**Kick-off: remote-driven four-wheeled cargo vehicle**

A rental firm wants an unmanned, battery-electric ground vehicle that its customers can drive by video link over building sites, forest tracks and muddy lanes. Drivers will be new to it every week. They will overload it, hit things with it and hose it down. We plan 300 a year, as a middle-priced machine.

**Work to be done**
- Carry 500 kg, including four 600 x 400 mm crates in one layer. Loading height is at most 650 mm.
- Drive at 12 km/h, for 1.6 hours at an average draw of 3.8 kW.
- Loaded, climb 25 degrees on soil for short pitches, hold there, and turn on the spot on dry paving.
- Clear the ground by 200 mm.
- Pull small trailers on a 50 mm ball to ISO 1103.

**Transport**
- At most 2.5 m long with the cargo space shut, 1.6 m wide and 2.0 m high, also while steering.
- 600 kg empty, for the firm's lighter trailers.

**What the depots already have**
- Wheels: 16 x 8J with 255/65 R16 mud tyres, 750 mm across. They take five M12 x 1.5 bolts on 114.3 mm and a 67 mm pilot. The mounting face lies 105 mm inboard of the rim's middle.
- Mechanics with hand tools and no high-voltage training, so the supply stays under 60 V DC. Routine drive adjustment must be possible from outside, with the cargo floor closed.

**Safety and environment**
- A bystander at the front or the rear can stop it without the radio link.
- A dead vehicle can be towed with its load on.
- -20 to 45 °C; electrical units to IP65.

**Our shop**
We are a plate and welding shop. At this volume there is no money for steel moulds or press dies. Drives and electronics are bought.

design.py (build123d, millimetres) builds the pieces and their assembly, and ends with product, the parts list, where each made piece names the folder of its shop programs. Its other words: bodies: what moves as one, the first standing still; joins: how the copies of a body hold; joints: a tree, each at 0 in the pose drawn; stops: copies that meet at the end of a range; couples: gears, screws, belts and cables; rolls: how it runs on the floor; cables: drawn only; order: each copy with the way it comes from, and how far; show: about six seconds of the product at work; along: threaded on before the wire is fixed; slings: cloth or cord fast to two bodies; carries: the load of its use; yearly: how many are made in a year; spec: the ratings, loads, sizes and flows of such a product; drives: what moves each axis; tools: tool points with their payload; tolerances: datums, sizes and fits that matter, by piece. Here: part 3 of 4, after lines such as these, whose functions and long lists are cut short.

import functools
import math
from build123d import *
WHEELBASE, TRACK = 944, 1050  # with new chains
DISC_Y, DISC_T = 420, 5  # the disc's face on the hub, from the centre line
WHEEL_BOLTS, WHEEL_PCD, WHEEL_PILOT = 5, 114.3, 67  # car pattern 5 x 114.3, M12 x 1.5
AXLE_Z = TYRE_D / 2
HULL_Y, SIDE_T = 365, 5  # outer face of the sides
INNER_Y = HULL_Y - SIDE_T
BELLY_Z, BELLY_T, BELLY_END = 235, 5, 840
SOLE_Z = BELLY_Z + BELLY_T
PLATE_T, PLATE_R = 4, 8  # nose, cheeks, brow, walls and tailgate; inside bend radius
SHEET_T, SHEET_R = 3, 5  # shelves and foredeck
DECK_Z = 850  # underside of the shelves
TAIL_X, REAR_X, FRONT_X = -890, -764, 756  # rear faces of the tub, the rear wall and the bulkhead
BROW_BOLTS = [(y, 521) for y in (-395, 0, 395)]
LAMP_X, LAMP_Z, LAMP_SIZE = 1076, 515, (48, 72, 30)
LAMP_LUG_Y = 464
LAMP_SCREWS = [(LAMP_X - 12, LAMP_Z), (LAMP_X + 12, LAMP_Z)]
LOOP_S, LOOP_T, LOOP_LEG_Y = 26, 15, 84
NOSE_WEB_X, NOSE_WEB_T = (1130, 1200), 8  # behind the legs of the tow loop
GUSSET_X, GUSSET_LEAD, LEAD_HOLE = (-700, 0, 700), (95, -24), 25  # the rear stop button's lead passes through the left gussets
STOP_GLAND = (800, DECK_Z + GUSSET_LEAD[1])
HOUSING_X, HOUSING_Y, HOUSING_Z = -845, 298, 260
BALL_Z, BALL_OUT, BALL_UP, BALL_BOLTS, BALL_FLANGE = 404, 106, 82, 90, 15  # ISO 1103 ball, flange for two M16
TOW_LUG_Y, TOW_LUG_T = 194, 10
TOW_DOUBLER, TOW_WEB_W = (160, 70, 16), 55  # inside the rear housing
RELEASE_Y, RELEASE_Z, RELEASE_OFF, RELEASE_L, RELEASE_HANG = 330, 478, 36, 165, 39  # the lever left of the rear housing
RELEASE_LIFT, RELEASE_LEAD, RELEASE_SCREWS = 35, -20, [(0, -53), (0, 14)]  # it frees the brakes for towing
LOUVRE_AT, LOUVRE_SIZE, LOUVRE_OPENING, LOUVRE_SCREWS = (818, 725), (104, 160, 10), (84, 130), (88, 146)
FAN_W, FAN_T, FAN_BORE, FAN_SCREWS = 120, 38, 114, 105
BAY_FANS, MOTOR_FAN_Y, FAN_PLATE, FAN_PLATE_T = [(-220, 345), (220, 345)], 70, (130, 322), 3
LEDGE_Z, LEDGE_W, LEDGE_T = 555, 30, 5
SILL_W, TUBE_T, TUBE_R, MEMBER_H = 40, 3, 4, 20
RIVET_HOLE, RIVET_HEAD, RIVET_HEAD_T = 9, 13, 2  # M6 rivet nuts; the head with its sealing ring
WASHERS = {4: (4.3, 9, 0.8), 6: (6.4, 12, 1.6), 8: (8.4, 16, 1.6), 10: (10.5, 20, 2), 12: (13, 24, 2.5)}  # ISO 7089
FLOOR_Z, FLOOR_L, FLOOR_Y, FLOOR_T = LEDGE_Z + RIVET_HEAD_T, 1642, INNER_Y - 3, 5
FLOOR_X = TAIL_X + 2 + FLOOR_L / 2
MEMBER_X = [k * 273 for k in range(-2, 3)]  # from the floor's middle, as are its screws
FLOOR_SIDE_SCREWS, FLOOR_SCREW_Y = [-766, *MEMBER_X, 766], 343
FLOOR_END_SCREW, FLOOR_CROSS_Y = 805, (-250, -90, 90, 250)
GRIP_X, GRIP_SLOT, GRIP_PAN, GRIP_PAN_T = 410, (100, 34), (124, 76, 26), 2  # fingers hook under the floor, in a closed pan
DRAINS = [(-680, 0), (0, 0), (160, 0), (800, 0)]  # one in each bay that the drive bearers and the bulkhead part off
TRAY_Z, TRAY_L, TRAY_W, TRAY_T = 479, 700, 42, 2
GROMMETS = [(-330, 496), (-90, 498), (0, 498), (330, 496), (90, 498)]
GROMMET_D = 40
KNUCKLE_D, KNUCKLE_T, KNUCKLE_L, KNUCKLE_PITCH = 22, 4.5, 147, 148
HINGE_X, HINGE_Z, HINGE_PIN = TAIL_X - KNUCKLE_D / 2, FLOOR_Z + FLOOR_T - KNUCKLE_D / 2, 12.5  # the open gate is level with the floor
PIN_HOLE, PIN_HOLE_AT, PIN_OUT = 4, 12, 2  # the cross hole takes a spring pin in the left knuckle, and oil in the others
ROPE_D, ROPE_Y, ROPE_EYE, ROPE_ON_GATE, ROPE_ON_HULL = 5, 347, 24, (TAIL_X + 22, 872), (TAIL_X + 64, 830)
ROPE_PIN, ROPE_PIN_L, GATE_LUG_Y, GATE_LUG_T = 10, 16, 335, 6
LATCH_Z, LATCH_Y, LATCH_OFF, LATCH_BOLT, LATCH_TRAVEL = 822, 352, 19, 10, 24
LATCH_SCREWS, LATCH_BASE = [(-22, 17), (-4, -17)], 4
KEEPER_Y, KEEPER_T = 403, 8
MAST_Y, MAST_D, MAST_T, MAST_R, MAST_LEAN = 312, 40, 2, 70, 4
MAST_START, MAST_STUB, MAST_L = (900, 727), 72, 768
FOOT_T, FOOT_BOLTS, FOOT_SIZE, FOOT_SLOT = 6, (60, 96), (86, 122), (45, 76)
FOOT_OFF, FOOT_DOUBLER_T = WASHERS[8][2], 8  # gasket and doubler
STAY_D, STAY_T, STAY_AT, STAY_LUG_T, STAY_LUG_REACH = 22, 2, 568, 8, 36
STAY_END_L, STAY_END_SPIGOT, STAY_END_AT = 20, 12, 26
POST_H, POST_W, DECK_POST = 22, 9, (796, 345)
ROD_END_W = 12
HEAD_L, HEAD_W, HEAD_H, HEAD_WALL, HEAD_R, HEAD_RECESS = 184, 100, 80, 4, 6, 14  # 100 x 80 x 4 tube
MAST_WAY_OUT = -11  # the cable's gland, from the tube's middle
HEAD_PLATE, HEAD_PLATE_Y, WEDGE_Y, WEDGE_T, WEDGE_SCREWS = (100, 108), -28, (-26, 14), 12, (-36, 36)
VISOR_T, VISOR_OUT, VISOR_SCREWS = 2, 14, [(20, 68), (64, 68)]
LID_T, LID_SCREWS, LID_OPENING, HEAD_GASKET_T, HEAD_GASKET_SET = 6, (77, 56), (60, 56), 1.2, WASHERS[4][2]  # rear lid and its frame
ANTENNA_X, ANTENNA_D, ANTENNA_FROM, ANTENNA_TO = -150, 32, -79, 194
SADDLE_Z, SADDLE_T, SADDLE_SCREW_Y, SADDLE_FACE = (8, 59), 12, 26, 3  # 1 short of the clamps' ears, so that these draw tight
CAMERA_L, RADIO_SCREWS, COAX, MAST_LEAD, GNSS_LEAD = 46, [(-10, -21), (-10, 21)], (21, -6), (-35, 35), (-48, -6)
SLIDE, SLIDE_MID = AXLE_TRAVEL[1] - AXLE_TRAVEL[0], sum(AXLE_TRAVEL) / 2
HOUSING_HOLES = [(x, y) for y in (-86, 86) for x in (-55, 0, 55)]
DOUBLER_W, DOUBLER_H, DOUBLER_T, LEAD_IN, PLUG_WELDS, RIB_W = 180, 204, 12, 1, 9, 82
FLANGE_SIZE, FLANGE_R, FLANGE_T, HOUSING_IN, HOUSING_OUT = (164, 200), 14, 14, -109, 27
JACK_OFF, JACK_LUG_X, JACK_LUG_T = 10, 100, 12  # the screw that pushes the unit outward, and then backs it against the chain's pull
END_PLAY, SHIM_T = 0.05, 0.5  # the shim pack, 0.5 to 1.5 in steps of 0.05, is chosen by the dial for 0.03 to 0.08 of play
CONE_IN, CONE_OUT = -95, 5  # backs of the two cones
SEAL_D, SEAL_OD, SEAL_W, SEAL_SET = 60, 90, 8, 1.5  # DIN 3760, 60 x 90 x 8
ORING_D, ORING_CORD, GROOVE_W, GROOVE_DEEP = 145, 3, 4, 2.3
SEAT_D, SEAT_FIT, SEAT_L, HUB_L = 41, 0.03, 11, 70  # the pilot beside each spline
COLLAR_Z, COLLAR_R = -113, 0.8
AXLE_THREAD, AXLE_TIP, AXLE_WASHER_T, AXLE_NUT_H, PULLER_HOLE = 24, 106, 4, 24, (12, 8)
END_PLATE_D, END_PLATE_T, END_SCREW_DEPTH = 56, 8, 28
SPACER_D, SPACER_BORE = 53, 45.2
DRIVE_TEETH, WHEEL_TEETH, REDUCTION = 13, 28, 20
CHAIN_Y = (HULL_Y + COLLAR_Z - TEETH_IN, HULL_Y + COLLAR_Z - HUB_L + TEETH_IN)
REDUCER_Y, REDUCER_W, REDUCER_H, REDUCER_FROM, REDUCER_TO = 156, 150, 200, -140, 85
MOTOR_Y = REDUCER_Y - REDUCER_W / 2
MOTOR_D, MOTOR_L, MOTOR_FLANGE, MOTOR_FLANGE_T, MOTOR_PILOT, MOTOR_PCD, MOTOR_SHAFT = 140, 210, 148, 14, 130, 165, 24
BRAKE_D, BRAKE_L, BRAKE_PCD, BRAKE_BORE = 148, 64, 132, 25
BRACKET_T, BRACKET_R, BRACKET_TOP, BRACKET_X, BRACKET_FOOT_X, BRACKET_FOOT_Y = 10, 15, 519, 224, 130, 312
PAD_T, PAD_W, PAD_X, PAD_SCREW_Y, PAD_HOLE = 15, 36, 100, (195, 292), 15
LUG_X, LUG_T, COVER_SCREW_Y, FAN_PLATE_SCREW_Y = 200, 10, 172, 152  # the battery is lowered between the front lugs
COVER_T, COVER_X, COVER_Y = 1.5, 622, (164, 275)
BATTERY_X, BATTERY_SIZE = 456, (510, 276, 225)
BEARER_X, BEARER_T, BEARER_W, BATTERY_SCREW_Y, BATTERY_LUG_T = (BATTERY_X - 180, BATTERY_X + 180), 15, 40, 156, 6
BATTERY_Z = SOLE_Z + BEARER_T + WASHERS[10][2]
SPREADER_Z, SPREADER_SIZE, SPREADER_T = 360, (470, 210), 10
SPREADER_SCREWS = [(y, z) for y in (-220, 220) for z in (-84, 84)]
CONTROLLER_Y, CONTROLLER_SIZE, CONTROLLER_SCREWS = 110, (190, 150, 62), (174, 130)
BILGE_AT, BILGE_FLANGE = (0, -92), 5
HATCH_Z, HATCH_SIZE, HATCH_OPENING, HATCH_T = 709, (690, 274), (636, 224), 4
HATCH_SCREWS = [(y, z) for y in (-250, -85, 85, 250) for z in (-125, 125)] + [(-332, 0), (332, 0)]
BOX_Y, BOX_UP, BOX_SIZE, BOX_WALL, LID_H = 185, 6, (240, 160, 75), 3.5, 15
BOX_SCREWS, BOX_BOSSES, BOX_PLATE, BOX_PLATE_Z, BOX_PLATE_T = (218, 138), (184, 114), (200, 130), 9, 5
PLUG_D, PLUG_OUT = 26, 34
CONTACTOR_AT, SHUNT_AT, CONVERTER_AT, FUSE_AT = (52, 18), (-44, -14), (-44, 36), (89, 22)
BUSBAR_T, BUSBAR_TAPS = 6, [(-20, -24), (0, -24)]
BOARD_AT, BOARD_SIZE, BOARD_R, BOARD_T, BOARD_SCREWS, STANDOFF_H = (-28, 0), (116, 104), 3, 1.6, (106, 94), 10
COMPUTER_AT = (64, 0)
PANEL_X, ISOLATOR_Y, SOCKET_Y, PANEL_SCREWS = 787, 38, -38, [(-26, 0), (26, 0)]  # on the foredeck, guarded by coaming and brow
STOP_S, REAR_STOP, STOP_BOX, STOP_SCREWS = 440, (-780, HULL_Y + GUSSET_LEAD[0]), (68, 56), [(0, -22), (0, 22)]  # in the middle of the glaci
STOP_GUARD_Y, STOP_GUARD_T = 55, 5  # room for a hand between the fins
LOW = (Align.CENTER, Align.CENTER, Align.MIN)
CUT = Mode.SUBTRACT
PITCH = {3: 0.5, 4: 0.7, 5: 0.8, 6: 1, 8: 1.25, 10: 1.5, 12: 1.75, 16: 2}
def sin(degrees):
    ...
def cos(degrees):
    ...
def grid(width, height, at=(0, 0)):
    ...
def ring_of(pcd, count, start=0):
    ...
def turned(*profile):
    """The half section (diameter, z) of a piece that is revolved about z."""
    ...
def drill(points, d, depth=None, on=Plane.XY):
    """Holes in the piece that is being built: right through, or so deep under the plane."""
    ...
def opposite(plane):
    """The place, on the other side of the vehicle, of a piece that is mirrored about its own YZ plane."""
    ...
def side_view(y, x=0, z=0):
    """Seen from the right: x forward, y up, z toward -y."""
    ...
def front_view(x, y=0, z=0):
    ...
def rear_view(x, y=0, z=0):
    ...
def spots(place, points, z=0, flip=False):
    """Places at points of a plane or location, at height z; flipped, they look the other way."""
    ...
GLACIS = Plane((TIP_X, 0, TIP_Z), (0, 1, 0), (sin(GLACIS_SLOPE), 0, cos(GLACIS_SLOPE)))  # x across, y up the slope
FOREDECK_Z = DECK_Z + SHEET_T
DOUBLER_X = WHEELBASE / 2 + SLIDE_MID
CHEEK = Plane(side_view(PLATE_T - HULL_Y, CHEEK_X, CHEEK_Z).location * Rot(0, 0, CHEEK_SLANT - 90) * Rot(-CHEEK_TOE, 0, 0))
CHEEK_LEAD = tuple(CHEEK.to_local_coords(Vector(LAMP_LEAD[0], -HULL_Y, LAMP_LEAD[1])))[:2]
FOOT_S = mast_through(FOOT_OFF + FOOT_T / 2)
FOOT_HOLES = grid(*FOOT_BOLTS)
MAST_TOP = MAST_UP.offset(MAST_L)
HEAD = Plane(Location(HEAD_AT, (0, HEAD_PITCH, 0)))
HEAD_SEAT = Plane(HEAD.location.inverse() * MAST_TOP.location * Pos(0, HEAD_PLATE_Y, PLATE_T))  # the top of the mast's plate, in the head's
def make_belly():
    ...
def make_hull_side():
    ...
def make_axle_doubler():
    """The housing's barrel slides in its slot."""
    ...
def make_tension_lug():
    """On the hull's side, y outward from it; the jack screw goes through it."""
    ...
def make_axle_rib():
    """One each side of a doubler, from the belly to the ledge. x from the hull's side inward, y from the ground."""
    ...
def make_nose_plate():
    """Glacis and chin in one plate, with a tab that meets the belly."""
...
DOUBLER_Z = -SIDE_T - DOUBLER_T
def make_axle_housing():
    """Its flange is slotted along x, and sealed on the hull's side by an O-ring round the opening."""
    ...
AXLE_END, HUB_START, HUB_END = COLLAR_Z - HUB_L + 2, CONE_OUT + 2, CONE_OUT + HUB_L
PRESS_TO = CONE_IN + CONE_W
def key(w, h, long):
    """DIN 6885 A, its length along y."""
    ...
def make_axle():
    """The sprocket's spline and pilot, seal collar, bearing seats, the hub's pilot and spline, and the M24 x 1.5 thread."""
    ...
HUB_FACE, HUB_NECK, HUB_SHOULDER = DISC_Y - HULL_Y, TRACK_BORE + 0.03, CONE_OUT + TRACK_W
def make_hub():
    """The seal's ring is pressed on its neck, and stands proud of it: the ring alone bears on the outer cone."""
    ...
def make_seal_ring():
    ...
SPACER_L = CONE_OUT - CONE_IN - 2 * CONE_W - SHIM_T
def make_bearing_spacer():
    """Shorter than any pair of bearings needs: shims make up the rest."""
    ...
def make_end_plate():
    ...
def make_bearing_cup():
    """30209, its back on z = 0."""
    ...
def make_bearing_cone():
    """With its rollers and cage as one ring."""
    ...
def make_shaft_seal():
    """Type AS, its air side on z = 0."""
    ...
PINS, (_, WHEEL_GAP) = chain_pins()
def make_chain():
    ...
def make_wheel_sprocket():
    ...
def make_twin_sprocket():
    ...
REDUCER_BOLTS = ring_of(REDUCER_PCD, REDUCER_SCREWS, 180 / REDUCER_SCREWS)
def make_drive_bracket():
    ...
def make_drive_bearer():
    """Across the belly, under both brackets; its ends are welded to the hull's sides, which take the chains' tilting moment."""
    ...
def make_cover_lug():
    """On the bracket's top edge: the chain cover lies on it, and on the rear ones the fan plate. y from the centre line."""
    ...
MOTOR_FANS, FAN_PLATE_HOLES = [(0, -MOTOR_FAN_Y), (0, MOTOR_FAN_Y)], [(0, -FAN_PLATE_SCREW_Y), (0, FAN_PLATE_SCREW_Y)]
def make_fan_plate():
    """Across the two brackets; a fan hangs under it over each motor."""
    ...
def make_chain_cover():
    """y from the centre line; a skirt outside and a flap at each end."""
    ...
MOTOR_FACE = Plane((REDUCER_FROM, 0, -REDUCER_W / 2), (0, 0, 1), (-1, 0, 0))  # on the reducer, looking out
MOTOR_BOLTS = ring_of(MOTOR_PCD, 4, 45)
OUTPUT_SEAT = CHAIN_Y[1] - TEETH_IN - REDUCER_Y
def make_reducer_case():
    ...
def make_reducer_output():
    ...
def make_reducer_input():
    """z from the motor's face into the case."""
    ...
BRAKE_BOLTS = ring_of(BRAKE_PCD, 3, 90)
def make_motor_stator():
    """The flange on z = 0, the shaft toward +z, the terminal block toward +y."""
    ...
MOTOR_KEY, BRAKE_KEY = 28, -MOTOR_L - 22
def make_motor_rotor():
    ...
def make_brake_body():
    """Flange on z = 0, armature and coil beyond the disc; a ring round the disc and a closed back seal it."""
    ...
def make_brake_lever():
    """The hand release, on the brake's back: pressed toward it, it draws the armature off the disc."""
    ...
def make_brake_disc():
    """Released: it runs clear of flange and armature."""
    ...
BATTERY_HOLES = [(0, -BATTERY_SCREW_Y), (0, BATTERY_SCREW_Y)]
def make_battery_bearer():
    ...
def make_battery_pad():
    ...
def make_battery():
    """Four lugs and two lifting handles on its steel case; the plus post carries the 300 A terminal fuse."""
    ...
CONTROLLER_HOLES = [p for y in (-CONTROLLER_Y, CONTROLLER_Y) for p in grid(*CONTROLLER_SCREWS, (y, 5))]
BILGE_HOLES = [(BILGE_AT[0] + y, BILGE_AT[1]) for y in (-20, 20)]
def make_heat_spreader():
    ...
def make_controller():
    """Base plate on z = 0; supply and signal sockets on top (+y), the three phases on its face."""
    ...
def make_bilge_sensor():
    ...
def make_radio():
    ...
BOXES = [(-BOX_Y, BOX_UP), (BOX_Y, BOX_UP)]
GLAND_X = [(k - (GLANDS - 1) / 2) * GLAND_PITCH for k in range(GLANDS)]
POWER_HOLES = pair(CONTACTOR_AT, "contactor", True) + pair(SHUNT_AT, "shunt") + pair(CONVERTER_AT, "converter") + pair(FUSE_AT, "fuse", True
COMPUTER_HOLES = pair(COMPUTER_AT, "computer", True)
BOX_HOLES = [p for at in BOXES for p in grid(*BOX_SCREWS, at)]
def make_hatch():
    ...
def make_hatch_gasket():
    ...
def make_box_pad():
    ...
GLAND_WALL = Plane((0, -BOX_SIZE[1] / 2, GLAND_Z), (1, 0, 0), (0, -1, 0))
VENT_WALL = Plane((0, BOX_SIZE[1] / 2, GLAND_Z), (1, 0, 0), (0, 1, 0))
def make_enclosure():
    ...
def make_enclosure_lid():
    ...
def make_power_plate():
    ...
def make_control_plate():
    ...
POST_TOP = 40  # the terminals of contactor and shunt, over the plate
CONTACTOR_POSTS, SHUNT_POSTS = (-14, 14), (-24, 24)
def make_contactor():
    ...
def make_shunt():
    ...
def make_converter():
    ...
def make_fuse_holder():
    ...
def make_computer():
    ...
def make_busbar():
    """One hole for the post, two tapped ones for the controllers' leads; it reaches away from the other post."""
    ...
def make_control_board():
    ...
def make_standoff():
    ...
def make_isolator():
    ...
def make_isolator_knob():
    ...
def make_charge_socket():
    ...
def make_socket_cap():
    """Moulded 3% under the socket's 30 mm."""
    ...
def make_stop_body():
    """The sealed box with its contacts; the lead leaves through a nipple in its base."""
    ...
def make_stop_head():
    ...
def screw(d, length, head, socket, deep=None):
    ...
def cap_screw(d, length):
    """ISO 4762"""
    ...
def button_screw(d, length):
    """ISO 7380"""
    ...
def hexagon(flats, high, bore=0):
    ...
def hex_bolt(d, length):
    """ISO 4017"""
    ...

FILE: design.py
def make_sill_screw():
    """ISO 10642 M6 x 20, the top of its head on z = 0"""
    with BuildPart() as part:
        revolve(turned((0, -20), (4.8, -20), (6, -19.4), (6, -3.72), (13.44, 0), (0, 0)), Axis.Z)
        with BuildSketch():
            RegularPolygon(2, 6, major_radius=False)
        extrude(amount=-2.2, mode=CUT)
    return part.part


def make_floor_screw():
    """ISO 7380-2 M6 x 20"""
    return screw(6, 20, [(13.6, 0), (13.6, 1.2), (10, 1.2), (8.6, 2.5), (5.5, 3.3)], 4)


def lock_nut(d):
    """ISO 7040"""
    flats, steel, high = {6: (10, 5.2, 7), 8: (13, 6.8, 9.2)}[d]
    with BuildPart() as nut:
        add(hexagon(flats, steel))
        Cylinder(flats / 2 - 0.5, high, align=LOW)
        drill([(0, 0)], d)
    return nut.part


def weld_nut(d):
    """DIN 928, its pips melted down."""
    flats, high = {6: (10, 5), 8: (14, 6.5)}[d]
    with BuildPart() as nut:
        Box(flats, flats, high, align=LOW)
        drill([(0, 0)], d)
    return nut.part


def make_rivet_nut():
    """M6, closed end, its head on z = 0; the collar that its neck folds to behind the sheet is left off"""
    with BuildPart() as nut:
        revolve(turned((7.2, RIVET_HEAD_T), (RIVET_HEAD, RIVET_HEAD_T), (RIVET_HEAD, 0), (RIVET_HOLE, 0), (RIVET_HOLE, -19), (RIVET_HOLE - 2, -20), (0, -20),
                       (0, -18), (6, -18), (6, -7), (7.2, -7)), Axis.Z)
    return nut.part


def washer(bore, d, t):
    with BuildPart() as ring:
        Cylinder(d / 2, t, align=LOW)
        drill([(0, 0)], bore)
    return ring.part


def make_o_ring():
    with BuildPart() as ring:
        Torus((ORING_D + ORING_CORD) / 2, ORING_CORD / 2)
    return ring.part


def make_drain_plug():
    """DIN 908 M16 x 1.5"""
    return screw(16, 12, [(21, 0), (21, 3), (20, 4)], 8)


def make_side_plug():
    """DIN 908 M12 x 1.5: both hull sides are cut alike, but only the left one lets a stop lead out"""
    return screw(12, 12, [(17, 0), (17, 3), (16, 4)], 6)


def make_vent():
    with BuildPart() as vent:
        add(hexagon(17, 3))
        revolve(turned((0, -7), (12, -7), (12, 0), (15, 0), (15, 8, 2), (0, 8)), Axis.Z)
    return vent.part


def gland(thread, bore):
    with BuildPart() as body:
        add(hexagon(thread + 4, 5), rotation=(0, 0, 30))
        revolve(turned((bore, -6), (thread, -6), (thread, 0), (thread + 2, 0), (thread + 2, thread + 2, 2), (bore, thread + 2)), Axis.Z)
        drill([(0, 0)], bore)
    return body.part


def make_box_socket():
    """Keyed circular connector in an M20 hole; its pins are left off and the lead is drawn through"""
    with BuildPart() as socket:
        add(hexagon(24, 5), rotation=(0, 0, 30))
        revolve(turned((0, -6), (20, -6), (20, 18), (0, 18)), Axis.Z)
        drill([(0, 0)], 13.5)
    return socket.part


def make_box_plug():
    """Its coupling ring is screwed on the socket."""
    with BuildPart() as plug:
        revolve(turned((20, 7), (PLUG_D, 7, 1), (PLUG_D, 24), (20, 26), (20, PLUG_OUT, 1), (13.5, PLUG_OUT), (13.5, 18), (20, 18)), Axis.Z)
    return plug.part


def make_tube_bush():
    """In the mast's mouth on z = 0."""
    with BuildPart() as bush:
        revolve(turned((6, 3, 1), (MAST_D, 3, 1.5), (MAST_D, 0), (MAST_D - 2 * MAST_T, 0), (MAST_D - 2 * MAST_T, -10), (MAST_D - 6, -12), (MAST_D - 10, -12),
                       (MAST_D - 10, 0), (6, 0)), Axis.Z)
    return bush.part


def grommet(hole, bore, rim):
    """For a 4 mm plate that lies on z = 0."""
    with BuildPart() as ring:
        revolve(turned((bore, -3), (rim, -3, 1), (rim, 0), (hole, 0), (hole, PLATE_T), (rim, PLATE_T), (rim, PLATE_T + 3, 1), (bore, PLATE_T + 3)), Axis.Z)
    return ring.part


# ================================================================ places
FLIP, ABOUT, HUNG = Rot(180, 0, 0), Rot(0, 0, 180), Rot(-90, 0, 0)
SIDES = [Location(), ABOUT]  # the left drive is the right one turned about
AXLES = [side * side_view(-HULL_Y, x, AXLE_Z).location for side in SIDES for x in (WHEELBASE / 2, -WHEELBASE / 2)]
WHEELS = ["right front", "right rear", "left rear", "left front"]
AXLE_WAYS = (1, -1, 1, -1)  # along each unit's x, away from the drive
DOUBLERS = [axle * Pos(way * SLIDE_MID, 0) for axle, way in zip(AXLES, AXLE_WAYS)]
JACK_LUGS = [axle * Plane.YZ.offset(-way * JACK_LUG_X - JACK_LUG_T / 2).location for axle, way in zip(AXLES, AXLE_WAYS)]
JACKS = [axle * Plane((-way * FLANGE_SIZE[0] / 2, 0, JACK_OFF), z_dir=(-way, 0, 0)).location for axle, way in zip(AXLES, AXLE_WAYS)]  # the screws' tips
HOUSING_SEATS = [p for doubler in DOUBLERS for p in spots(doubler, HOUSING_HOLES, FLANGE_T)]
SPUN = [axle * Rot(0, 0, way * WHEEL_GAP % (360 / WHEEL_TEETH) - 360 / WHEEL_TEETH) for axle, way in zip(AXLES, AXLE_WAYS)]
RIMS = [spun * Pos(0, 0, TRACK / 2 - HULL_Y) for spun in SPUN]
DRIVES = [side * side_view(-REDUCER_Y, 0, AXLE_Z).location for side in SIDES]
OUTPUTS = [drive * Rot(0, 0, 90) for drive in DRIVES]
REDUCERS = [DRIVES[0], DRIVES[1] * ABOUT]
MOTORS = [front_view(REDUCER_FROM, y, AXLE_Z).location for y in (-MOTOR_Y, MOTOR_Y)]
BRAKES = [motor * Pos(0, 0, -MOTOR_L) * Rot(0, 180, 0) for motor in MOTORS]
CHAINS = [drive * Pos(0, 0, y - REDUCER_Y) * Rot(0, turn, 0) for drive in DRIVES for y, turn in zip(CHAIN_Y, (0, 180))]
RIGHT_PLAN = [ABOUT, Location()]  # pieces whose y runs outward from the centre line: right, left
LUGS = [plan * Pos(x, 0, BRACKET_TOP) for plan in RIGHT_PLAN for x in (-LUG_X, LUG_X)]
FAN_DECK = Pos(-LUG_X, 0, BRACKET_TOP + LUG_T)
FANS = spots(rear_view(FRONT_X), BAY_FANS) + spots(FAN_DECK, MOTOR_FANS, flip=True)
PADS = [plan * Pos(x, 0, SOLE_Z) for plan in RIGHT_PLAN for x in (-PAD_X, PAD_X)]
KEY_ON = lambda shaft_d, deep, z: Plane.YZ.offset(shaft_d / 2 - deep).location * Pos(0, z)
NOSE = GLACIS.offset(-PLATE_T)
FOOT = GLACIS.location * Pos(MAST_Y, FOOT_S)
GATE = rear_view(TAIL_X).location
LATCHES = [GATE * Location((way * LATCH_Y, LATCH_Z, PLATE_T), (0, 0, 90 - 90 * way)) for way in (1, -1)]
WING = rear_view(TAIL_X + PLATE_T)
SHELF = Plane.XY.offset(DECK_Z)
REAR_FACE = rear_view(HOUSING_X, z=BALL_Z)
LAMPS = [side_view(-LAMP_LUG_Y, LAMP_X, LAMP_Z).location, side_view(LAMP_LUG_Y, LAMP_X, LAMP_Z).location * FLIP]
LAMP_GLANDS = spots(CHEEK, [CHEEK_LEAD], PLATE_T) + spots(opposite(CHEEK), [(-CHEEK_LEAD[0], CHEEK_LEAD[1])], PLATE_T)
SPREADER = front_view(REAR_X + PLATE_T, z=SPREADER_Z)
HATCH = front_view(FRONT_X - RIVET_HEAD_T - HATCH_T, z=HATCH_Z)
ENCLOSURES = spots(HATCH, BOXES, HATCH_T + WASHERS[6][2])
POWER, CONTROL = (box * Pos(0, 0, BOX_PLATE_Z + BOX_PLATE_T) for box in ENCLOSURES)  # the tops of the mounting plates
BUS_POSTS = [(CONTACTOR_AT[0] + CONTACTOR_POSTS[0], CONTACTOR_AT[1]), (SHUNT_AT[0] + SHUNT_POSTS[1], SHUNT_AT[1])]
FEED_POSTS = [(CONTACTOR_AT[0] + CONTACTOR_POSTS[1], CONTACTOR_AT[1]), (SHUNT_AT[0] + SHUNT_POSTS[0], SHUNT_AT[1])]
BUSBARS = [POWER * Pos(*BUS_POSTS[0], POST_TOP), POWER * Location((*BUS_POSTS[1], POST_TOP + BUSBAR_T), (0, 180, 0))]  # plus, minus
BUS_TAPS = [(x + way * u, y + v) for (x, y), way in zip(BUS_POSTS, (1, -1)) for u, v in BUSBAR_TAPS]
BOX_WAYS = [spots(box * GLAND_WALL.location, [(x, 0) for x in GLAND_X]) for box in ENCLOSURES]
LINK_WAYS = (0, 4)  # the leads between the two boxes keep a gland; all others are plugged
POWER_WAYS, SIGNAL_WAYS = (ways[:k] + ways[k + 1:] for ways, k in zip(BOX_WAYS, LINK_WAYS))
ISOLATOR_AT, SOCKET_AT = (Plane((PANEL_X, y, FOREDECK_Z), (0, 1, 0), (0, 0, -1)).location for y in (ISOLATOR_Y, SOCKET_Y))
STOPS = [GLACIS.location * Pos(0, STOP_S), Pos(*REAR_STOP, DECK_Z + SHEET_T)]  # front, rear
FLANKS = lambda x, z: [side_view(-HULL_Y, x, z).location, Plane((x, HULL_Y, z), (-1, 0, 0), (0, 1, 0)).location]  # on the hull's sides, looking out
LOUVRES = FLANKS(*LOUVRE_AT)
GUSSETS = [side * rear_view(x + PLATE_T / 2, -HULL_Y, DECK_Z).location for side in SIDES for x in GUSSET_X]
RELEASE = rear_view(REAR_X, RELEASE_Y, RELEASE_Z).location
RELEASE_PIVOT = Plane((REAR_X - RELEASE_OFF, RELEASE_Y, RELEASE_Z), (-sin(RELEASE_HANG), 0, -cos(RELEASE_HANG)), (0, 1, 0)).location
ROPE_PINS = [Plane((x, way * y, z), z_dir=(0, way * out, 0)).location
             for (x, z), y, out in ((ROPE_ON_GATE, GATE_LUG_Y, 1), (ROPE_ON_HULL, INNER_Y, -1)) for way in (-1, 1)]
HEAD_MID = HEAD.location * Pos(0, 0, HEAD_H / 2)
LID = HEAD_MID * rear_view(LID_X + LID_T).location  # its inner face
SADDLES = [HEAD.location * Pos(ANTENNA_X, 0, z) for z in SADDLE_Z]
SEAT_OF_HEAD = HEAD.location * HEAD_SEAT.location
HEAD_FRONT = HEAD_MID * front_view(HEAD_FACE).location
HEAD_GLANDS = spots(HEAD, [MAST_LEAD], HEAD_WALL) + spots(LID, [COAX], LID_T) + spots(MAST_TOP, [(0, MAST_WAY_OUT)], PLATE_T) + spots(HEAD, [GNSS_LEAD], HEAD_WALL)
RIBS = [side * front_view(x + way * (DOUBLER_W + PLATE_T) / 2 - PLATE_T / 2, -INNER_Y).location for side in SIDES for x in (DOUBLER_X, -DOUBLER_X) for way in (1, -1)]
FLOOR = Pos(FLOOR_X, 0, LEDGE_Z)
BATTERY_FEET = [(x, y) for x in BEARER_X for _, y in BATTERY_HOLES]
BRACKET_FEET = [p for pad in PADS for p in spots(pad, [(0, y) for y in PAD_SCREW_Y], PAD_T + BRACKET_T)]
TOW_WEB_Y = [way * y for way in (-1, 1) for y in (TOW_LUG_Y, (TOW_DOUBLER[0] + PLATE_T) / 2)]
STAY_MIDS = [Plane((foot + top) / 2, z_dir=top - foot).location for _, _, foot, top in STAYS]
STAY_ENDS = [mid * turn * Pos(0, 0, length / 2) for mid, length in zip(STAY_MIDS, STAY_L) for turn in (FLIP, Location())]
STAY_PINS = [Plane(ball, z_dir=plane.z_dir).location for low, lug, foot, top in STAYS for plane, ball in ((low, foot), (lug, top))]
ROD_ENDS = [Plane(pin.position, Plane(pin).z_dir.cross(Plane(end).z_dir), Plane(end).z_dir).location for pin, end in zip(STAY_PINS, STAY_ENDS)]


def copies(piece, places):
    return [place * piece for place in places]


def each(places, *more):
    """Every place, moved on by every further location."""
    return [place * step for place in places for step in more]


if __name__ == "__main__":
    end_places = each(SPUN, Pos(0, 0, COLLAR_Z - HUB_L) * FLIP) + each(OUTPUTS, Pos(0, 0, OUTPUT_SEAT + HUB_L))
    assembly = Compound(children=[
        Pos(0, 0, BELLY_Z) * make_belly(),  # Belly-1
        *copies(make_hull_side(), [side_view(-INNER_Y).location, side_view(HULL_Y).location]),  # Hull side
        *copies(make_axle_doubler(), each(DOUBLERS, Pos(0, 0, DOUBLER_Z))),  # Axle doubler
        *copies(make_tension_lug(), JACK_LUGS),  # Tension lug
        *copies(make_axle_rib(), RIBS),  # Axle rib

        NOSE.location * make_nose_plate(),  # Nose plate-1
        CHEEK.location * make_right_cheek(),  # Right cheek-1
        opposite(CHEEK).location * make_left_cheek(),  # Left cheek-1
        GLACIS.location * make_brow(),  # Brow-1
        GLACIS.location * Location((0, LOOP_S + LOOP_T / 2, 0), (90, 0, 0)) * make_tow_loop(),  # Tow loop-1
        *copies(make_stop_guard(), [STOPS[0] * Plane.YZ.offset(y).location for y in (STOP_GUARD_Y, -STOP_GUARD_Y - STOP_GUARD_T)]),  # Stop guard
        *copies(make_nose_web(), [side_view(y * LOOP_LEG_Y + NOSE_WEB_T / 2).location for y in (-1, 1)]),  # Nose web
        *copies(make_lamp_lug(), [side_view(-LAMP_LUG_Y).location, side_view(LAMP_LUG_Y + PLATE_T).location]),  # Lamp lug
        *copies(make_lamp(), LAMPS),  # Lamp
        *copies(button_screw(6, 12), [p for lamp in LAMPS for p in spots(lamp, [(x - LAMP_X, 0) for x, _ in LAMP_SCREWS], PLATE_T)]),  # Lamp screw with thread lock
        *copies(gland(12, 7), LAMP_GLANDS + HEAD_GLANDS + FLANKS(*STOP_GLAND)[1:]),  # Small gland
        FLANKS(*STOP_GLAND)[0] * make_side_plug(),  # Side plug-1
        rear_view(REAR_X + PLATE_T).location * make_rear_wall(),  # Rear wall-1
        rear_view(HOUSING_X + PLATE_T).location * make_rear_housing(),  # Rear housing-1
        REAR_FACE.offset(-PLATE_T - TOW_DOUBLER[2]).location * make_tow_doubler(),  # Tow doubler-1
        *copies(make_tow_web(), [side_view(y + PLATE_T / 2, HOUSING_X + PLATE_T).location for y in TOW_WEB_Y]),  # Tow web
        *copies(make_tow_lug(), [side_view(y * TOW_LUG_Y + TOW_LUG_T / 2, HOUSING_X).location for y in (-1, 1)]),  # Tow lug
        REAR_FACE.location * make_tow_ball(),  # Tow ball-1
        *copies(hex_bolt(16, 35), spots(REAR_FACE, [(y * BALL_BOLTS / 2, 0) for y in (-1, 1)], BALL_FLANGE)),  # Tow ball screw with thread lock
        front_view(FRONT_X).location * make_bulkhead(),  # Bulkhead-1
        *copies(grommet(GROMMET_D, GROMMET_D - 8, GROMMET_D + 5), spots(front_view(FRONT_X), GROMMETS) + each(RIBS, Pos(INNER_Y - GROMMETS[3][0], GROMMETS[3][1]))),  # Grommet
        SHELF.location * make_right_shelf(),  # Right shelf-1
        opposite(SHELF).location * make_left_shelf(),  # Left shelf-1
        WING.location * make_right_wing(),  # Right wing-1
        opposite(WING).location * make_left_wing(),  # Left wing-1
        *copies(make_gusset(), GUSSETS),  # Gusset
        *copies(grommet(LEAD_HOLE, LEAD_HOLE - 7, LEAD_HOLE + 3), each(GUSSETS[3:], Pos(*GUSSET_LEAD))),  # Small grommet
        Pos(0, 0, FOREDECK_Z) * make_foredeck(),  # Foredeck-1
        *copies(make_cable_tray(), [side * Pos(0, -INNER_Y, TRAY_Z) for side in SIDES]),  # Cable tray
        *copies(make_drain_plug(), spots(Plane.XY, DRAINS, BELLY_Z, flip=True)),  # Drain plug
        # cooling
        *copies(make_louvre(), LOUVRES),  # Louvre
        *copies(button_screw(4, 10), [p for louvre in LOUVRES for p in spots(louvre, grid(*LOUVRE_SCREWS), 4)]),  # Louvre screw with nylon patch
        *copies(make_fan(), FANS),  # Fan
        *copies(cap_screw(4, 45), [p for fan in FANS for p in spots(fan, grid(FAN_SCREWS, FAN_SCREWS), FAN_T)]),  # Fan screw with thread lock
        FAN_DECK * make_fan_plate(),  # Fan plate-1
        *copies(washer(*WASHERS[6]), spots(FAN_DECK, FAN_PLATE_HOLES, FAN_PLATE_T)),  # Fan plate washer
        *copies(button_screw(6, 12), spots(FAN_DECK, FAN_PLATE_HOLES, FAN_PLATE_T + WASHERS[6][2])),  # Fan plate screw with thread lock
        # floor
        Pos(TAIL_X + SILL_W / 2, 0, LEDGE_Z) * make_sill(),  # Sill-1
        Pos(LEDGE_MID, -INNER_Y, LEDGE_Z) * HUNG * make_right_ledge(),  # Right ledge-1
        Pos(LEDGE_MID, INNER_Y, LEDGE_Z) * ABOUT * HUNG * make_left_ledge(),  # Left ledge-1
        Location((FRONT_X, 0, LEDGE_Z), (0, 0, 90)) * HUNG * make_front_ledge(),  # Front ledge-1
        *copies(make_rivet_nut(), spots(FLOOR, FLOOR_SCREWS) + spots(front_view(FRONT_X, z=HATCH_Z), HATCH_SCREWS, flip=True)),  # Rivet nut
        Pos(FLOOR_X, 0, FLOOR_Z) * make_floor_panel(),  # Floor panel-1
        *copies(make_cross_member(), [Pos(FLOOR_X + x, 0, FLOOR_Z) for x in MEMBER_X]),  # Cross member
        *copies(make_grip_pan(), [Pos(FLOOR_X + way * GRIP_X, 0, FLOOR_Z - GRIP_PAN[2]) for way in (-1, 1)]),  # Grip pan
        *copies(make_side_gasket(), spots(FLOOR, [(0, -FLOOR_SCREW_Y), (0, FLOOR_SCREW_Y)])),  # Side gasket
        *copies(make_end_gasket(), [FLOOR * Location((way * FLOOR_END_SCREW, 0, 0), (0, 0, 90)) for way in (1, -1)]),  # End gasket
        *copies(make_floor_screw(), spots(FLOOR, FLOOR_SCREWS[:-SILL_SCREWS], RIVET_HEAD_T + FLOOR_T)),  # Floor screw with thread lock
        *copies(make_sill_screw(), spots(FLOOR, FLOOR_SCREWS[-SILL_SCREWS:], RIVET_HEAD_T + FLOOR_T)),  # Sill screw with thread lock
        # tailgate
        GATE * make_tailgate(),  # Tailgate-1
        *copies(make_knuckle(), [side_view(k * KNUCKLE_PITCH, HINGE_X, HINGE_Z).location for k in (-2, 0, 2, -1, 1)]),  # Knuckle
        *copies(make_gate_lug(), [side_view(y, *ROPE_ON_GATE).location for y in (GATE_LUG_T - GATE_LUG_Y, GATE_LUG_Y)]),  # Gate lug
        *copies(make_gate_rope(), [side_view(way * ROPE_Y).location for way in (-1, 1)]),  # Gate rope
        *copies(make_rope_pin(), ROPE_PINS),  # Rope pin
        *copies(hexagon(13, 6.8, 8), [pin * Pos(0, 0, -t) * FLIP for pin, t in zip(ROPE_PINS, (GATE_LUG_T, GATE_LUG_T, SIDE_T, SIDE_T))]),  # Rope nut with thread lock
        Location((HINGE_X, PIN_L / 2, HINGE_Z), (0, 0, -90)) * make_hinge_pin(),  # Hinge pin-1
        Pos(HINGE_X, PIN_L / 2 - PIN_HOLE_AT, HINGE_Z) * make_spring_pin(),  # Spring pin-1
        *copies(make_keeper(), [side_view(y * KEEPER_Y + KEEPER_T / 2, TAIL_X - PLATE_T - LATCH_OFF, LATCH_Z).location for y in (-1, 1)]),  # Keeper
        *copies(make_spring_bolt_body(), LATCHES),  # Spring bolt body
        *copies(make_spring_bolt(), [latch * Location((0, 0, LATCH_OFF), (turn, 0, 0)) for latch, turn in zip(LATCHES, (0, 180))]),  # Spring bolt
        *copies(button_screw(6, 16), [p for latch in LATCHES for p in spots(latch, LATCH_SCREWS, LATCH_BASE)]),  # Latch screw
        *copies(lock_nut(6), [p for latch in LATCHES for p in spots(latch, LATCH_SCREWS, -PLATE_T, flip=True)]),  # Latch nut
        # mast
        Pos(MAST_START[0], MAST_Y, MAST_START[1]) * make_mast_tube(),  # Mast tube-1
        rear_view(MAST_START[0], MAST_Y, MAST_START[1]).location * make_tube_bush(),  # Tube bush-1
        FOOT * Pos(0, 0, FOOT_OFF) * make_mast_foot(),  # Mast foot-1
        FOOT * make_foot_gasket(),  # Foot gasket-1
        *copies(washer(*WASHERS[8]), spots(FOOT, FOOT_HOLES)),  # Foot washer
        FOOT * Pos(0, 0, -PLATE_T - FOOT_DOUBLER_T) * make_foot_doubler(),  # Foot doubler-1
        *copies(button_screw(8, 20), spots(FOOT, FOOT_HOLES, FOOT_OFF + FOOT_T)),  # Foot screw with thread lock
        SEAT_OF_HEAD * Pos(0, 0, -PLATE_T) * make_head_plate(),  # Head plate-1
        *copies(make_stay_lug(), each([STAYS[0][1].location, STAYS[1][1].location, STAYS[1][0].location * Pos(-STAY_LUG_REACH, 0)], Pos(0, 0, -STAY_LUG_T / 2))),  # Stay lug
        STAY_MIDS[0] * make_long_stay(),  # Long stay-1
        STAY_MIDS[1] * make_short_stay(),  # Short stay-1
        *copies(make_stay_end(), STAY_ENDS),  # Stay end
        *copies(hexagon(13, 4, 8), each(STAY_ENDS, Pos(0, 0, STAY_END_L))),  # Jam nut
        *copies(make_rod_end(), ROD_ENDS),  # Rod end
        *copies(make_rod_end_ball(), STAY_PINS),  # Rod end ball
        *copies(hex_bolt(8, 35), each(STAY_PINS, Pos(0, 0, ROD_END_W / 2))),  # Stay bolt
        *copies(lock_nut(8), [pin * Pos(0, 0, -ROD_END_W / 2 - t) * FLIP for pin, t in zip(STAY_PINS, (POST_W, *[STAY_LUG_T] * 3))]),  # Stay nut
        STAYS[0][0].location * make_eye_bolt(),  # Eye bolt-1
        POSTS[0].location * hexagon(13, 4, 8),  # Eye bolt nut-1
        *copies(button_screw(8, 20), spots(GLACIS, BROW_BOLTS[1:], PLATE_T)),  # Brow screw with thread lock
        *copies(lock_nut(8), spots(NOSE, BROW_BOLTS[::2], flip=True)),  # Brow nut
        *copies(weld_nut(8), spots(NOSE, BROW_BOLTS[1:2], flip=True)),  # Nose nut
        HEAD.location * make_head_shell(),  # Head shell-1
        HEAD_FRONT * Pos(0, 0, -HEAD_WALL) * make_head_front(),  # Head front-1
        LID * Pos(0, 0, -HEAD_GASKET_SET - LID_T) * make_head_frame(),  # Head frame-1
        *copies(make_head_wedge(), [SEAT_OF_HEAD * side_view(y + WEDGE_T / 2).location for _, y in WEDGE_HOLES[::2]]),  # Head wedge
        *copies(button_screw(5, 12), spots(SEAT_OF_HEAD, WEDGE_HOLES, -PLATE_T, flip=True)),  # Wedge screw with thread lock
        LID * Pos(0, 0, -HEAD_GASKET_SET) * make_head_gasket(),  # Head gasket-1
        *copies(washer(*WASHERS[4]), spots(LID, grid(*LID_SCREWS), -HEAD_GASKET_SET)),  # Head washer
        LID * make_head_lid(),  # Head lid-1
        *copies(button_screw(4, 12), spots(LID, grid(*LID_SCREWS), LID_T)),  # Head screw with thread lock
        HEAD.offset(HEAD_H).location * make_visor(),  # Visor-1
        *copies(button_screw(4, 6), spots(HEAD.location * side_view(-HEAD_W / 2 - VISOR_T).location, VISOR_SCREWS)
                + spots(HEAD.location * side_view(HEAD_W / 2 + VISOR_T).location, VISOR_SCREWS, flip=True)),  # Visor screw with thread lock
        *copies(make_antenna_saddle(), each(SADDLES, Pos(0, 0, -SADDLE_T / 2))),  # Antenna saddle
        HEAD.location * Pos(ANTENNA_X, 0) * make_antenna(),  # Antenna-1
        *copies(make_saddle_clamp(), SADDLES),  # Saddle clamp
        *copies(button_screw(4, 10), each(SADDLES, *[rear_view(0, y * SADDLE_SCREW_Y).location for y in (-1, 1)])),  # Antenna screw with thread lock
        *copies(cap_screw(4, 8), spots(LID, RADIO_SCREWS, -4, flip=True)),  # Radio screw with thread lock
        HEAD_FRONT * make_camera(),  # Camera-1
        HEAD_FRONT * Pos(0, 0, -HEAD_WALL) * FLIP * hexagon(26, 2.5, 22),  # Camera nut-1
        LID * Location((RADIO_SCREWS[0][0], 0, 0), (180, 0, 90)) * make_radio(),  # Radio-1
        # wheels and axle units
        *copies(make_tyre(), RIMS),  # Tyre
        *copies(make_rim(), RIMS),  # Rim
        *copies(make_wheel_bolt(), [p for spun in SPUN for p in spots(spun, ring_of(WHEEL_PCD, WHEEL_BOLTS), HUB_FACE + DISC_T)]),  # Wheel bolt
        *copies(make_axle_housing(), AXLES),  # Axle housing
        *copies(make_o_ring(), each(AXLES, Pos(0, 0, GROOVE_DEEP / 2))),  # Housing O-ring
        *copies(washer(*WASHERS[12]), HOUSING_SEATS),  # Housing washer
        *copies(cap_screw(12, 35), each(HOUSING_SEATS, Pos(0, 0, WASHERS[12][2]))),  # Housing screw with thread lock
        *copies(cap_screw(10, 40), each(JACKS, Pos(0, 0, 40))),  # Jack screw with thread lock
        *copies(make_bearing_cup(), each(AXLES, Pos(0, 0, CUP_IN) * FLIP, Pos(0, 0, CUP_OUT))),  # Bearing cup
        *copies(make_bearing_cone(), each(SPUN, Pos(0, 0, CUP_IN) * FLIP, Pos(0, 0, CUP_OUT + END_PLAY))),  # Bearing cone
        *copies(make_shaft_seal(), each(AXLES, Pos(0, 0, HOUSING_IN + SEAL_SET), Pos(0, 0, HOUSING_OUT - SEAL_SET) * FLIP)),  # Shaft seal
        *copies(make_bearing_spacer(), each(SPUN, Pos(0, 0, PRESS_TO))),  # Bearing spacer
        *copies(washer(SPACER_BORE, 55, SHIM_T), each(SPUN, Pos(0, 0, PRESS_TO + SPACER_L))),  # Bearing shim
        *copies(make_axle(), SPUN),  # Axle
        *copies(make_seal_ring(), each(SPUN, Pos(0, 0, CONE_OUT))),  # Seal ring
        *copies(make_hub(), SPUN),  # Hub
        *copies(washer(25, 50, AXLE_WASHER_T), each(SPUN, Pos(0, 0, HUB_END))),  # Axle washer
        *copies(hexagon(36, AXLE_NUT_H, AXLE_THREAD), each(SPUN, Pos(0, 0, HUB_END + AXLE_WASHER_T))),  # Axle nut
        *copies(make_wheel_sprocket(), [spun * Location((0, 0, y - HULL_Y), (turn, 0, 0)) for spun, y, turn in zip(SPUN, CHAIN_Y * 2, (180, 0) * 2)]),  # Wheel sprocket
        *copies(make_end_plate(), end_places),  # End plate
        *copies(hex_bolt(12, 30), each(end_places, Pos(0, 0, END_PLATE_T))),  # End bolt with thread lock
        # drive units
        *copies(make_drive_bearer(), PADS[2:]),  # Drive bearer
        *copies(make_drive_bracket(), DRIVES),  # Drive bracket
        *copies(washer(*WASHERS[12]), BRACKET_FEET),  # Bracket washer
        *copies(cap_screw(12, 25), each(BRACKET_FEET, Pos(0, 0, WASHERS[12][2]))),  # Bracket screw with thread lock
        *copies(make_reducer_case(), REDUCERS),  # Reducer case
        *copies(make_reducer_output(), OUTPUTS),  # Reducer output
        *copies(make_reducer_input(), MOTORS),  # Reducer input
        *copies(hex_bolt(10, 25), [p for drive in DRIVES for p in spots(drive, REDUCER_BOLTS, BRACKET_T)]),  # Reducer bolt with thread lock
        *copies(make_twin_sprocket(), each(OUTPUTS, Pos(0, 0, OUTPUT_SEAT))),  # Twin sprocket
        *copies(make_motor_stator(), MOTORS),  # Motor stator
        *copies(make_motor_rotor(), MOTORS),  # Motor rotor
        *copies(key(8, 7, 40), each(MOTORS, KEY_ON(MOTOR_SHAFT, 4, MOTOR_KEY))),  # Motor key
        *copies(cap_screw(10, 30), [p for motor in MOTORS for p in spots(motor, MOTOR_BOLTS, -MOTOR_FLANGE_T, flip=True)]),  # Motor screw with thread lock
        *copies(make_brake_body(), BRAKES),  # Brake body
        *copies(make_brake_lever(), BRAKES),  # Brake lever
        *copies(make_brake_disc(), each(BRAKES, ABOUT)),  # Brake disc
        *copies(key(8, 7, 20), each(MOTORS, KEY_ON(BRAKE_BORE, 4, BRAKE_KEY))),  # Brake key
        *copies(cap_screw(6, 80), [p for brake in BRAKES for p in spots(brake, BRAKE_BOLTS, BRAKE_L)]),  # Brake screw with thread lock
        *copies(make_chain(), CHAINS),  # Chain
        *copies(make_cover_lug(), LUGS),  # Cover lug
        *copies(make_chain_cover(), each(RIGHT_PLAN, Pos(0, 0, BRACKET_TOP + LUG_T))),  # Chain cover
        *copies(button_screw(6, 10), each(LUGS, Pos(0, COVER_SCREW_Y, LUG_T + COVER_T))),  # Cover screw with thread lock
        RELEASE * make_release_body(),  # Release body-1
        RELEASE_PIVOT * make_release_lever(),  # Release lever-1
        *copies(button_screw(6, 12), spots(RELEASE, RELEASE_SCREWS, -PLATE_T, flip=True)),  # Release screw with thread lock
        # battery and controllers
        *copies(make_battery_bearer(), [Pos(x, 0, SOLE_Z) for x in BEARER_X]),  # Battery bearer
        *copies(make_battery_pad(), [Pos(x, 0, SOLE_Z + BEARER_T) for x in BEARER_X]),  # Battery pad
        *copies(washer(*WASHERS[10]), spots(Plane.XY, BATTERY_FEET, SOLE_Z + BEARER_T)),  # Battery washer
        Pos(BATTERY_X, 0, BATTERY_Z) * make_battery(),  # Battery-1
        *copies(cap_screw(10, 20), spots(Plane.XY, BATTERY_FEET, BATTERY_Z + BATTERY_LUG_T)),  # Battery screw with thread lock
        SPREADER.location * make_heat_spreader(),  # Heat spreader-1
        *copies(cap_screw(6, 20), spots(SPREADER, SPREADER_SCREWS, SPREADER_T)),  # Spreader screw with thread lock
        *copies(weld_nut(6), spots(SPREADER, SPREADER_SCREWS, -PLATE_T, flip=True)),  # Spreader nut
        *copies(cap_screw(6, 16), spots(SPREADER, CONTROLLER_HOLES, SPREADER_T + 7)),  # Controller screw with thread lock
        *copies(make_controller(), spots(SPREADER, [(-CONTROLLER_Y, 5), (CONTROLLER_Y, 5)], SPREADER_T)),  # Motor controller
        SPREADER.location * Pos(*BILGE_AT, SPREADER_T) * make_bilge_sensor(),  # Bilge sensor-1
        *copies(button_screw(6, 12), spots(SPREADER, BILGE_HOLES, SPREADER_T + BILGE_FLANGE)),  # Sensor screw with thread lock
        # hatch, power box and control box
        HATCH.location * make_hatch(),  # Hatch-1
        HATCH.offset(HATCH_T).location * make_hatch_gasket(),  # Hatch gasket-1
        *copies(button_screw(6, 20), spots(HATCH, HATCH_SCREWS, flip=True)),  # Hatch screw with thread lock
        *copies(make_vent(), each(ENCLOSURES, VENT_WALL.location)),  # Vent
        *copies(make_box_pad(), spots(HATCH, BOXES, HATCH_T)),  # Box pad
        *copies(washer(*WASHERS[6]), spots(HATCH, BOX_HOLES, HATCH_T)),  # Box washer
        *copies(make_enclosure(), ENCLOSURES),  # Enclosure
        *copies(button_screw(6, 16), spots(HATCH, BOX_HOLES, flip=True)),  # Box screw with thread lock
        *copies(make_enclosure_lid(), each(ENCLOSURES, Pos(0, 0, BOX_SIZE[2] + LID_H) * FLIP)),  # Enclosure lid
        *copies(cap_screw(6, 25), [p for box in ENCLOSURES for p in spots(box, grid(*BOX_SCREWS), BOX_SIZE[2] + LID_H)]),  # Lid screw
        *copies(gland(20, 13.5), [ways[k] for ways, k in zip(BOX_WAYS, LINK_WAYS)]),  # Gland
        *copies(make_box_socket(), POWER_WAYS),  # Power socket
        *copies(make_box_plug(), POWER_WAYS),  # Power plug
        *copies(make_box_socket(), SIGNAL_WAYS),  # Signal socket

        *copies(make_box_plug(), SIGNAL_WAYS),  # Signal plug
        POWER * Pos(0, 0, -BOX_PLATE_T) * make_power_plate(),  # Power plate-1
        CONTROL * Pos(0, 0, -BOX_PLATE_T) * make_control_plate(),  # Control plate-1
        *copies(cap_screw(4, 10), spots(POWER, grid(*BOX_BOSSES)) + spots(POWER, POWER_HOLES, 4)
                + spots(CONTROL, grid(*BOX_BOSSES)) + spots(CONTROL, COMPUTER_HOLES, 4)),  # Plate screw with thread lock
        POWER * Pos(*CONTACTOR_AT) * make_contactor(),  # Contactor-1
        POWER * Pos(*SHUNT_AT) * make_shunt(),  # Shunt-1
        POWER * Pos(*CONVERTER_AT) * make_converter(),  # Converter-1
        POWER * Location((*FUSE_AT, 0), (0, 0, 90)) * make_fuse_holder(),  # Fuse holder-1
        *copies(make_busbar(), BUSBARS),  # Busbar
        *copies(cap_screw(8, 16), spots(POWER, BUS_POSTS, POST_TOP + BUSBAR_T)),  # Post screw
        *copies(cap_screw(8, 12), spots(POWER, FEED_POSTS, POST_TOP)),  # Feed screw
        *copies(button_screw(6, 8), spots(POWER, BUS_TAPS, POST_TOP + BUSBAR_T)),  # Busbar screw
        CONTROL * Location((*COMPUTER_AT, 0), (0, 0, 90)) * make_computer(),  # Computer-1
        *copies(make_standoff(), spots(CONTROL, grid(*BOARD_SCREWS, BOARD_AT))),  # Standoff
        CONTROL * Pos(*BOARD_AT, STANDOFF_H) * make_control_board(),  # Control board-1
        *copies(cap_screw(3, 6), spots(CONTROL, grid(*BOARD_SCREWS, BOARD_AT), STANDOFF_H + BOARD_T)),  # Board screw with thread lock
        # on the foredeck, the glacis and the left shelf
        ISOLATOR_AT * make_isolator(),  # Isolator-1
        ISOLATOR_AT * make_isolator_knob(),  # Isolator knob-1
        SOCKET_AT * make_charge_socket(),  # Charge socket-1
        SOCKET_AT * make_socket_cap(),  # Socket cap-1
        *copies(button_screw(6, 12), [p for at in (ISOLATOR_AT, SOCKET_AT) for p in spots(at, PANEL_SCREWS, -SHEET_T, flip=True)]),  # Panel screw with thread lock
        *copies(make_stop_body(), STOPS),  # Stop button body
        *copies(make_stop_head(), each(STOPS, Pos(0, 0, STOP_BOX[1]))),  # Stop button head
        *copies(button_screw(6, 12), [p for stop, t in zip(STOPS, (PLATE_T, SHEET_T)) for p in spots(stop, STOP_SCREWS, -t, flip=True)]),  # Stop screw with nylon patch
    ])


# ================================================================ product
GREEN, DARK, SLATE = "#3b4038 paint", "#262a26 paint", "#33383a paint"
S355, S235, ALU, EPDM = "structural steel S355", "mild steel S235", "aluminium 5052-H32", "rubber EPDM"
FOAM = "foam"  # closed-cell EPDM
UP, DOWN, FORE, AFT, LEFT, RIGHT = [0, 0, 1], [0, 0, -1], [1, 0, 0], [-1, 0, 0], [0, 1, 0], [0, -1, 0]
OUTWARD, INWARD = [RIGHT, LEFT], [LEFT, RIGHT]  # of the right and the left side


def made(material, finish, *names):
    return {name: {"folder": name.lower().replace(" ", "_"), "material": material, "finish": finish} for name in names}


def unit(what, material, finish, grams, threads=(), **more):
    return {"bought": what, "material": material, "finish": finish, "grams": grams, **({"threads": list(threads)} if threads else {}), **more}


def threads(d, points, depth, on=Plane.XY, pitch=None, male=False):
    """Threads that run from points of a plane so deep under it."""
    return [{"male": male, "d": d, "pitch": pitch or PITCH[d], "from": list(on.from_local_coords((*p, 0))),
             "to": list(on.from_local_coords((*p, -depth)))} for p in points]


def n(name, *numbers):
    return [f"{name}-{k}" for k in numbers]


def run(name, first, count):
    return n(name, *range(first, first + count))


def z_of(place):
    return list((place if isinstance(place, Plane) else Plane(place)).z_dir)


def back(way):
    return [-v for v in way]


def put(names, way=UP, travel=60, **more):
    return {"put": [names] if isinstance(names, str) else names, "from": way, "travel": travel, **more}


def led(name, *moves):
    """Put in by several straight moves, listed from its place outward."""
    return {"put": [name] if isinstance(name, str) else name, "path": list(moves)}


def first(name):
    return {"put": [name] if isinstance(name, str) else name}


def group(name, *steps):
    return {"group": name, "steps": list(steps)}


def joined(how, to, *others):
    return [[other, to, how] for other in others]


WHEEL_SET = "wheel 16 x 8J, 5 x 114.3, with mud tyre 255/65 R16"
BEARING = "taper roller bearing 30209, 45 x 85 x 20.75"
MOTOR = "brushless motor 48 V 5 kW 3750 rpm, 13 N m rated, 40 N m peak, finned, with Hall encoder and thermistor, IP65"
REDUCER = "bevel-helical reducer gearbox 20:1, 750 N m peak, sealed, output spline DIN 5480 W 40 x 2"
BRAKE = "spring-applied brake 32 N m, 24 V 40 W, bore 25, flange, with hand release, all sealed to IP65"
RELEASE_UNIT = "locking hand lever for two Bowden cables, sealed, with NC switch"
ROD_END = "rod end bearing with M8 stud, 8 mm ball, steel on PTFE"
SPRING_BOLT = "spring bolt latch, 10 mm bolt, 24 mm throw"
ENCLOSURE = "die-cast aluminium enclosure 240 x 160 x 90, IP66, with lid seal"
ISOLATOR = "battery isolator switch 300 A 60 V, IP67, with brass thread inserts"
STOP_BUTTON = "emergency stop station, 40 mm head, twist release, 2 NC 10 A, IP66, with brass thread inserts"
CONNECTORS = {"Power": "single-pole connector M20, 250 A 60 V, keyed, IP67", "Signal": "circular connector M20, 9 pole, 5 A 60 V, keyed, IP67"}
CENTRE = [(0, 0)]

PIECES = {
    **made(S355, GREEN, "Belly", "Hull side", "Axle doubler", "Axle rib", "Tension lug", "Nose plate", "Nose web", "Right cheek", "Left cheek", "Brow", "Tow loop", "Stop guard", "Lamp lug",
           "Rear wall", "Rear housing", "Tow doubler", "Tow web", "Tow lug", "Bulkhead", "Gusset", "Tailgate", "Gate lug", "Keeper", "Foot doubler", "Drive bearer",
           "Battery bearer", "Right ledge", "Left ledge", "Front ledge", "Right shelf", "Left shelf", "Right wing", "Left wing", "Foredeck", "Sill", "Stay lug"),
    **made(S235, GREEN, "Cable tray", "Knuckle", "Hinge pin", "Mast tube", "Mast foot", "Head plate", "Long stay", "Short stay", "Stay end"),
    **made(S355, "zinc steel", "Drive bracket", "Cover lug", "Fan plate", "End plate"),
    **made(ALU, GREEN, "Floor panel", "Grip pan", "Hatch"),
    **made(ALU, SLATE, "Head front", "Head frame", "Head wedge", "Head lid", "Antenna saddle"),
    **made(ALU, DARK, "Visor"),
    **made("aluminium 6063-T6", GREEN, "Cross member"),
    **made("aluminium 6063-T6", SLATE, "Head shell"),
    **made(ALU, "aluminium", "Chain cover", "Heat spreader", "Power plate", "Control plate"),
    **made(FOAM, "black rubber", "Side gasket", "End gasket", "Hatch gasket", "Head gasket", "Foot gasket", "Box pad", "Battery pad"),
    **made("ductile iron", DARK, "Axle housing", "Hub"),
    **made("alloy steel 42CrMo4", "steel", "Axle"),
    **made("steel C45", "steel", "Bearing spacer"),
    **made("copper", "tin", "Busbar"),
    **made("FR4", "green", "Control board"),
    "Tyre": unit(WHEEL_SET, "rubber NR", "black rubber", 17000),
    "Rim": unit(WHEEL_SET, "steel", DARK, 11000),
    "Wheel bolt": unit("wheel bolt M12 x 1.5 x 22, 60 degree cone, 10.9", "steel", "zinc steel", 48, threads(12, CENTRE, 18, Plane.XY.offset(-4), 1.5, True)),
    "Bearing cup": unit(BEARING, "bearing steel 100Cr6", "ground steel", 158),
    "Bearing cone": unit(BEARING, "bearing steel 100Cr6", "ground steel", 322),
    "Shaft seal": unit("rotary shaft seal 60 x 90 x 8, type AS, nbr", "rubber NBR", "black rubber", 56),
    "Housing O-ring": {"bought": "ORING 145x3"},
    "Seal ring": unit("hardened inner ring IR 50 x 60 x 25, ground free of lead, 60 HRC", "bearing steel 100Cr6", "ground steel", 168),
    "Bearing shim": unit("shim ring 45 x 55 x 0.5, steel, DIN 988", "steel", "bright steel", 3),
    "Motor key": unit("parallel key DIN6885 A 8 x 7 x 40", "steel C45", "bright steel", 17),
    "Brake key": unit("parallel key DIN6885 A 8 x 7 x 20", "steel C45", "bright steel", 8),
    "Axle washer": unit("hardened washer 25 x 50 x 4", "steel", "zinc steel", 46),
    "Axle nut": unit("all-metal lock nut DIN980 M24 x 1.5, class 10", "steel", "zinc steel", 125, threads(AXLE_THREAD, CENTRE, AXLE_NUT_H, Plane.XY.offset(AXLE_NUT_H), 1.5)),
    "Wheel sprocket": unit("sprocket 16B-1, 28 teeth, hardened, its bore broached to the axle's spline", "steel C45", "steel", 4100),
    "Twin sprocket": unit("double single sprocket 16B-1, 13 teeth, hardened, spline bore DIN 5480 N 40 x 2", "steel C45", "steel", 2300),
    "Chain": unit("O-ring roller chain 16B-1, greased for life, simplex, 58 pitches, 60 kN, with connecting link", "steel", "grey steel", 3980),
    "Reducer case": unit(REDUCER, "aluminium", "grey paint", 9000, threads(10, MOTOR_BOLTS, 22, MOTOR_FACE) + threads(10, REDUCER_BOLTS, 18)),
    "Reducer output": unit(REDUCER, "steel", "steel", 4200, threads(12, CENTRE, END_SCREW_DEPTH, Plane.XY.offset(OUTPUT_SEAT + HUB_L - 2))),
    "Reducer input": unit(REDUCER, "steel", "steel", 1100),
    "Motor stator": unit(MOTOR, "aluminium", "black paint", 11000, threads(6, BRAKE_BOLTS, 20, Plane((0, 0, -MOTOR_L), (-1, 0, 0), (0, 0, -1)))),
    "Motor rotor": unit(MOTOR, "steel", "steel", 5200),
    "Brake body": unit(BRAKE, "steel", "zinc steel", 4990),
    "Brake disc": unit(BRAKE, "steel hub, aluminium disc with linings", "black linings", 415),
    "Brake lever": unit(BRAKE, "steel", "zinc steel", 130),
    "Release body": unit(RELEASE_UNIT, "aluminium", DARK, 190, threads(6, RELEASE_SCREWS, 12, Plane.XY.offset(12))),
    "Release lever": unit(RELEASE_UNIT, "steel", DARK, 240),
    "Fan": unit("axial fan 120 x 38, 24 V 12 W, IP68", "PBT", "black plastic", 330),
    "Louvre": unit("filter louvre 104 x 160, rain-tight, with washable mat", "ASA", GREEN, 90),
    "Battery": unit("LiFePO4 battery pack 51.2 V 150 Ah, sealed IP67, self-heating, with BMS protection (300 A), thermistor, 300 A fuse, CAN and switched 50 A charge port",
                    "steel case", "dark grey paint", 65000),
    "Motor controller": unit("sealed brushless motor controller 48 V, 120 A, 350 A peak, finned, with 150 A fuse, CAN, IP66", "aluminium", "aluminium", 2300),
    "Bilge sensor": unit("potted bilge water sensor 24 V", "PBT", "black plastic", 35),
    "Enclosure": unit(ENCLOSURE, "aluminium", "grey paint", 1020, threads(4, grid(*BOX_BOSSES), 7, Plane.XY.offset(BOX_PLATE_Z))
                      + threads(6, grid(*BOX_SCREWS), 14, Plane.XY.offset(BOX_SIZE[2])) + threads(6, grid(*BOX_SCREWS), 14, Plane.XY.offset(14))
                      + threads(20, [(x, 0) for x in GLAND_X], BOX_WALL, GLAND_WALL, 1.5) + threads(12, CENTRE, BOX_WALL, VENT_WALL, 1.5)),
    "Enclosure lid": unit(ENCLOSURE, "aluminium", "grey paint", 470),
    "Small gland": unit("short cable gland M12 x 1.5, nylon, IP68", "PA6", "black plastic", 4, threads(12, CENTRE, 6, pitch=1.5, male=True)),
    "Gland": unit("cable gland M20 x 1.5 with a three-hole seal, nylon, IP68", "PA6", "black plastic", 11, threads(20, CENTRE, 6, pitch=1.5, male=True)),
    **{f"{kind} socket": unit(f"socket of a {what}", "PA6", "black plastic", 25,
                              threads(20, CENTRE, 6, pitch=1.5, male=True) + threads(20, CENTRE, 11, Plane.XY.offset(18), 1, True)) for kind, what in CONNECTORS.items()},
    **{f"{kind} plug": unit(f"plug of a {what}", "PA6", "black plastic", 20, threads(20, CENTRE, 11, Plane.XY.offset(18), 1)) for kind, what in CONNECTORS.items()},
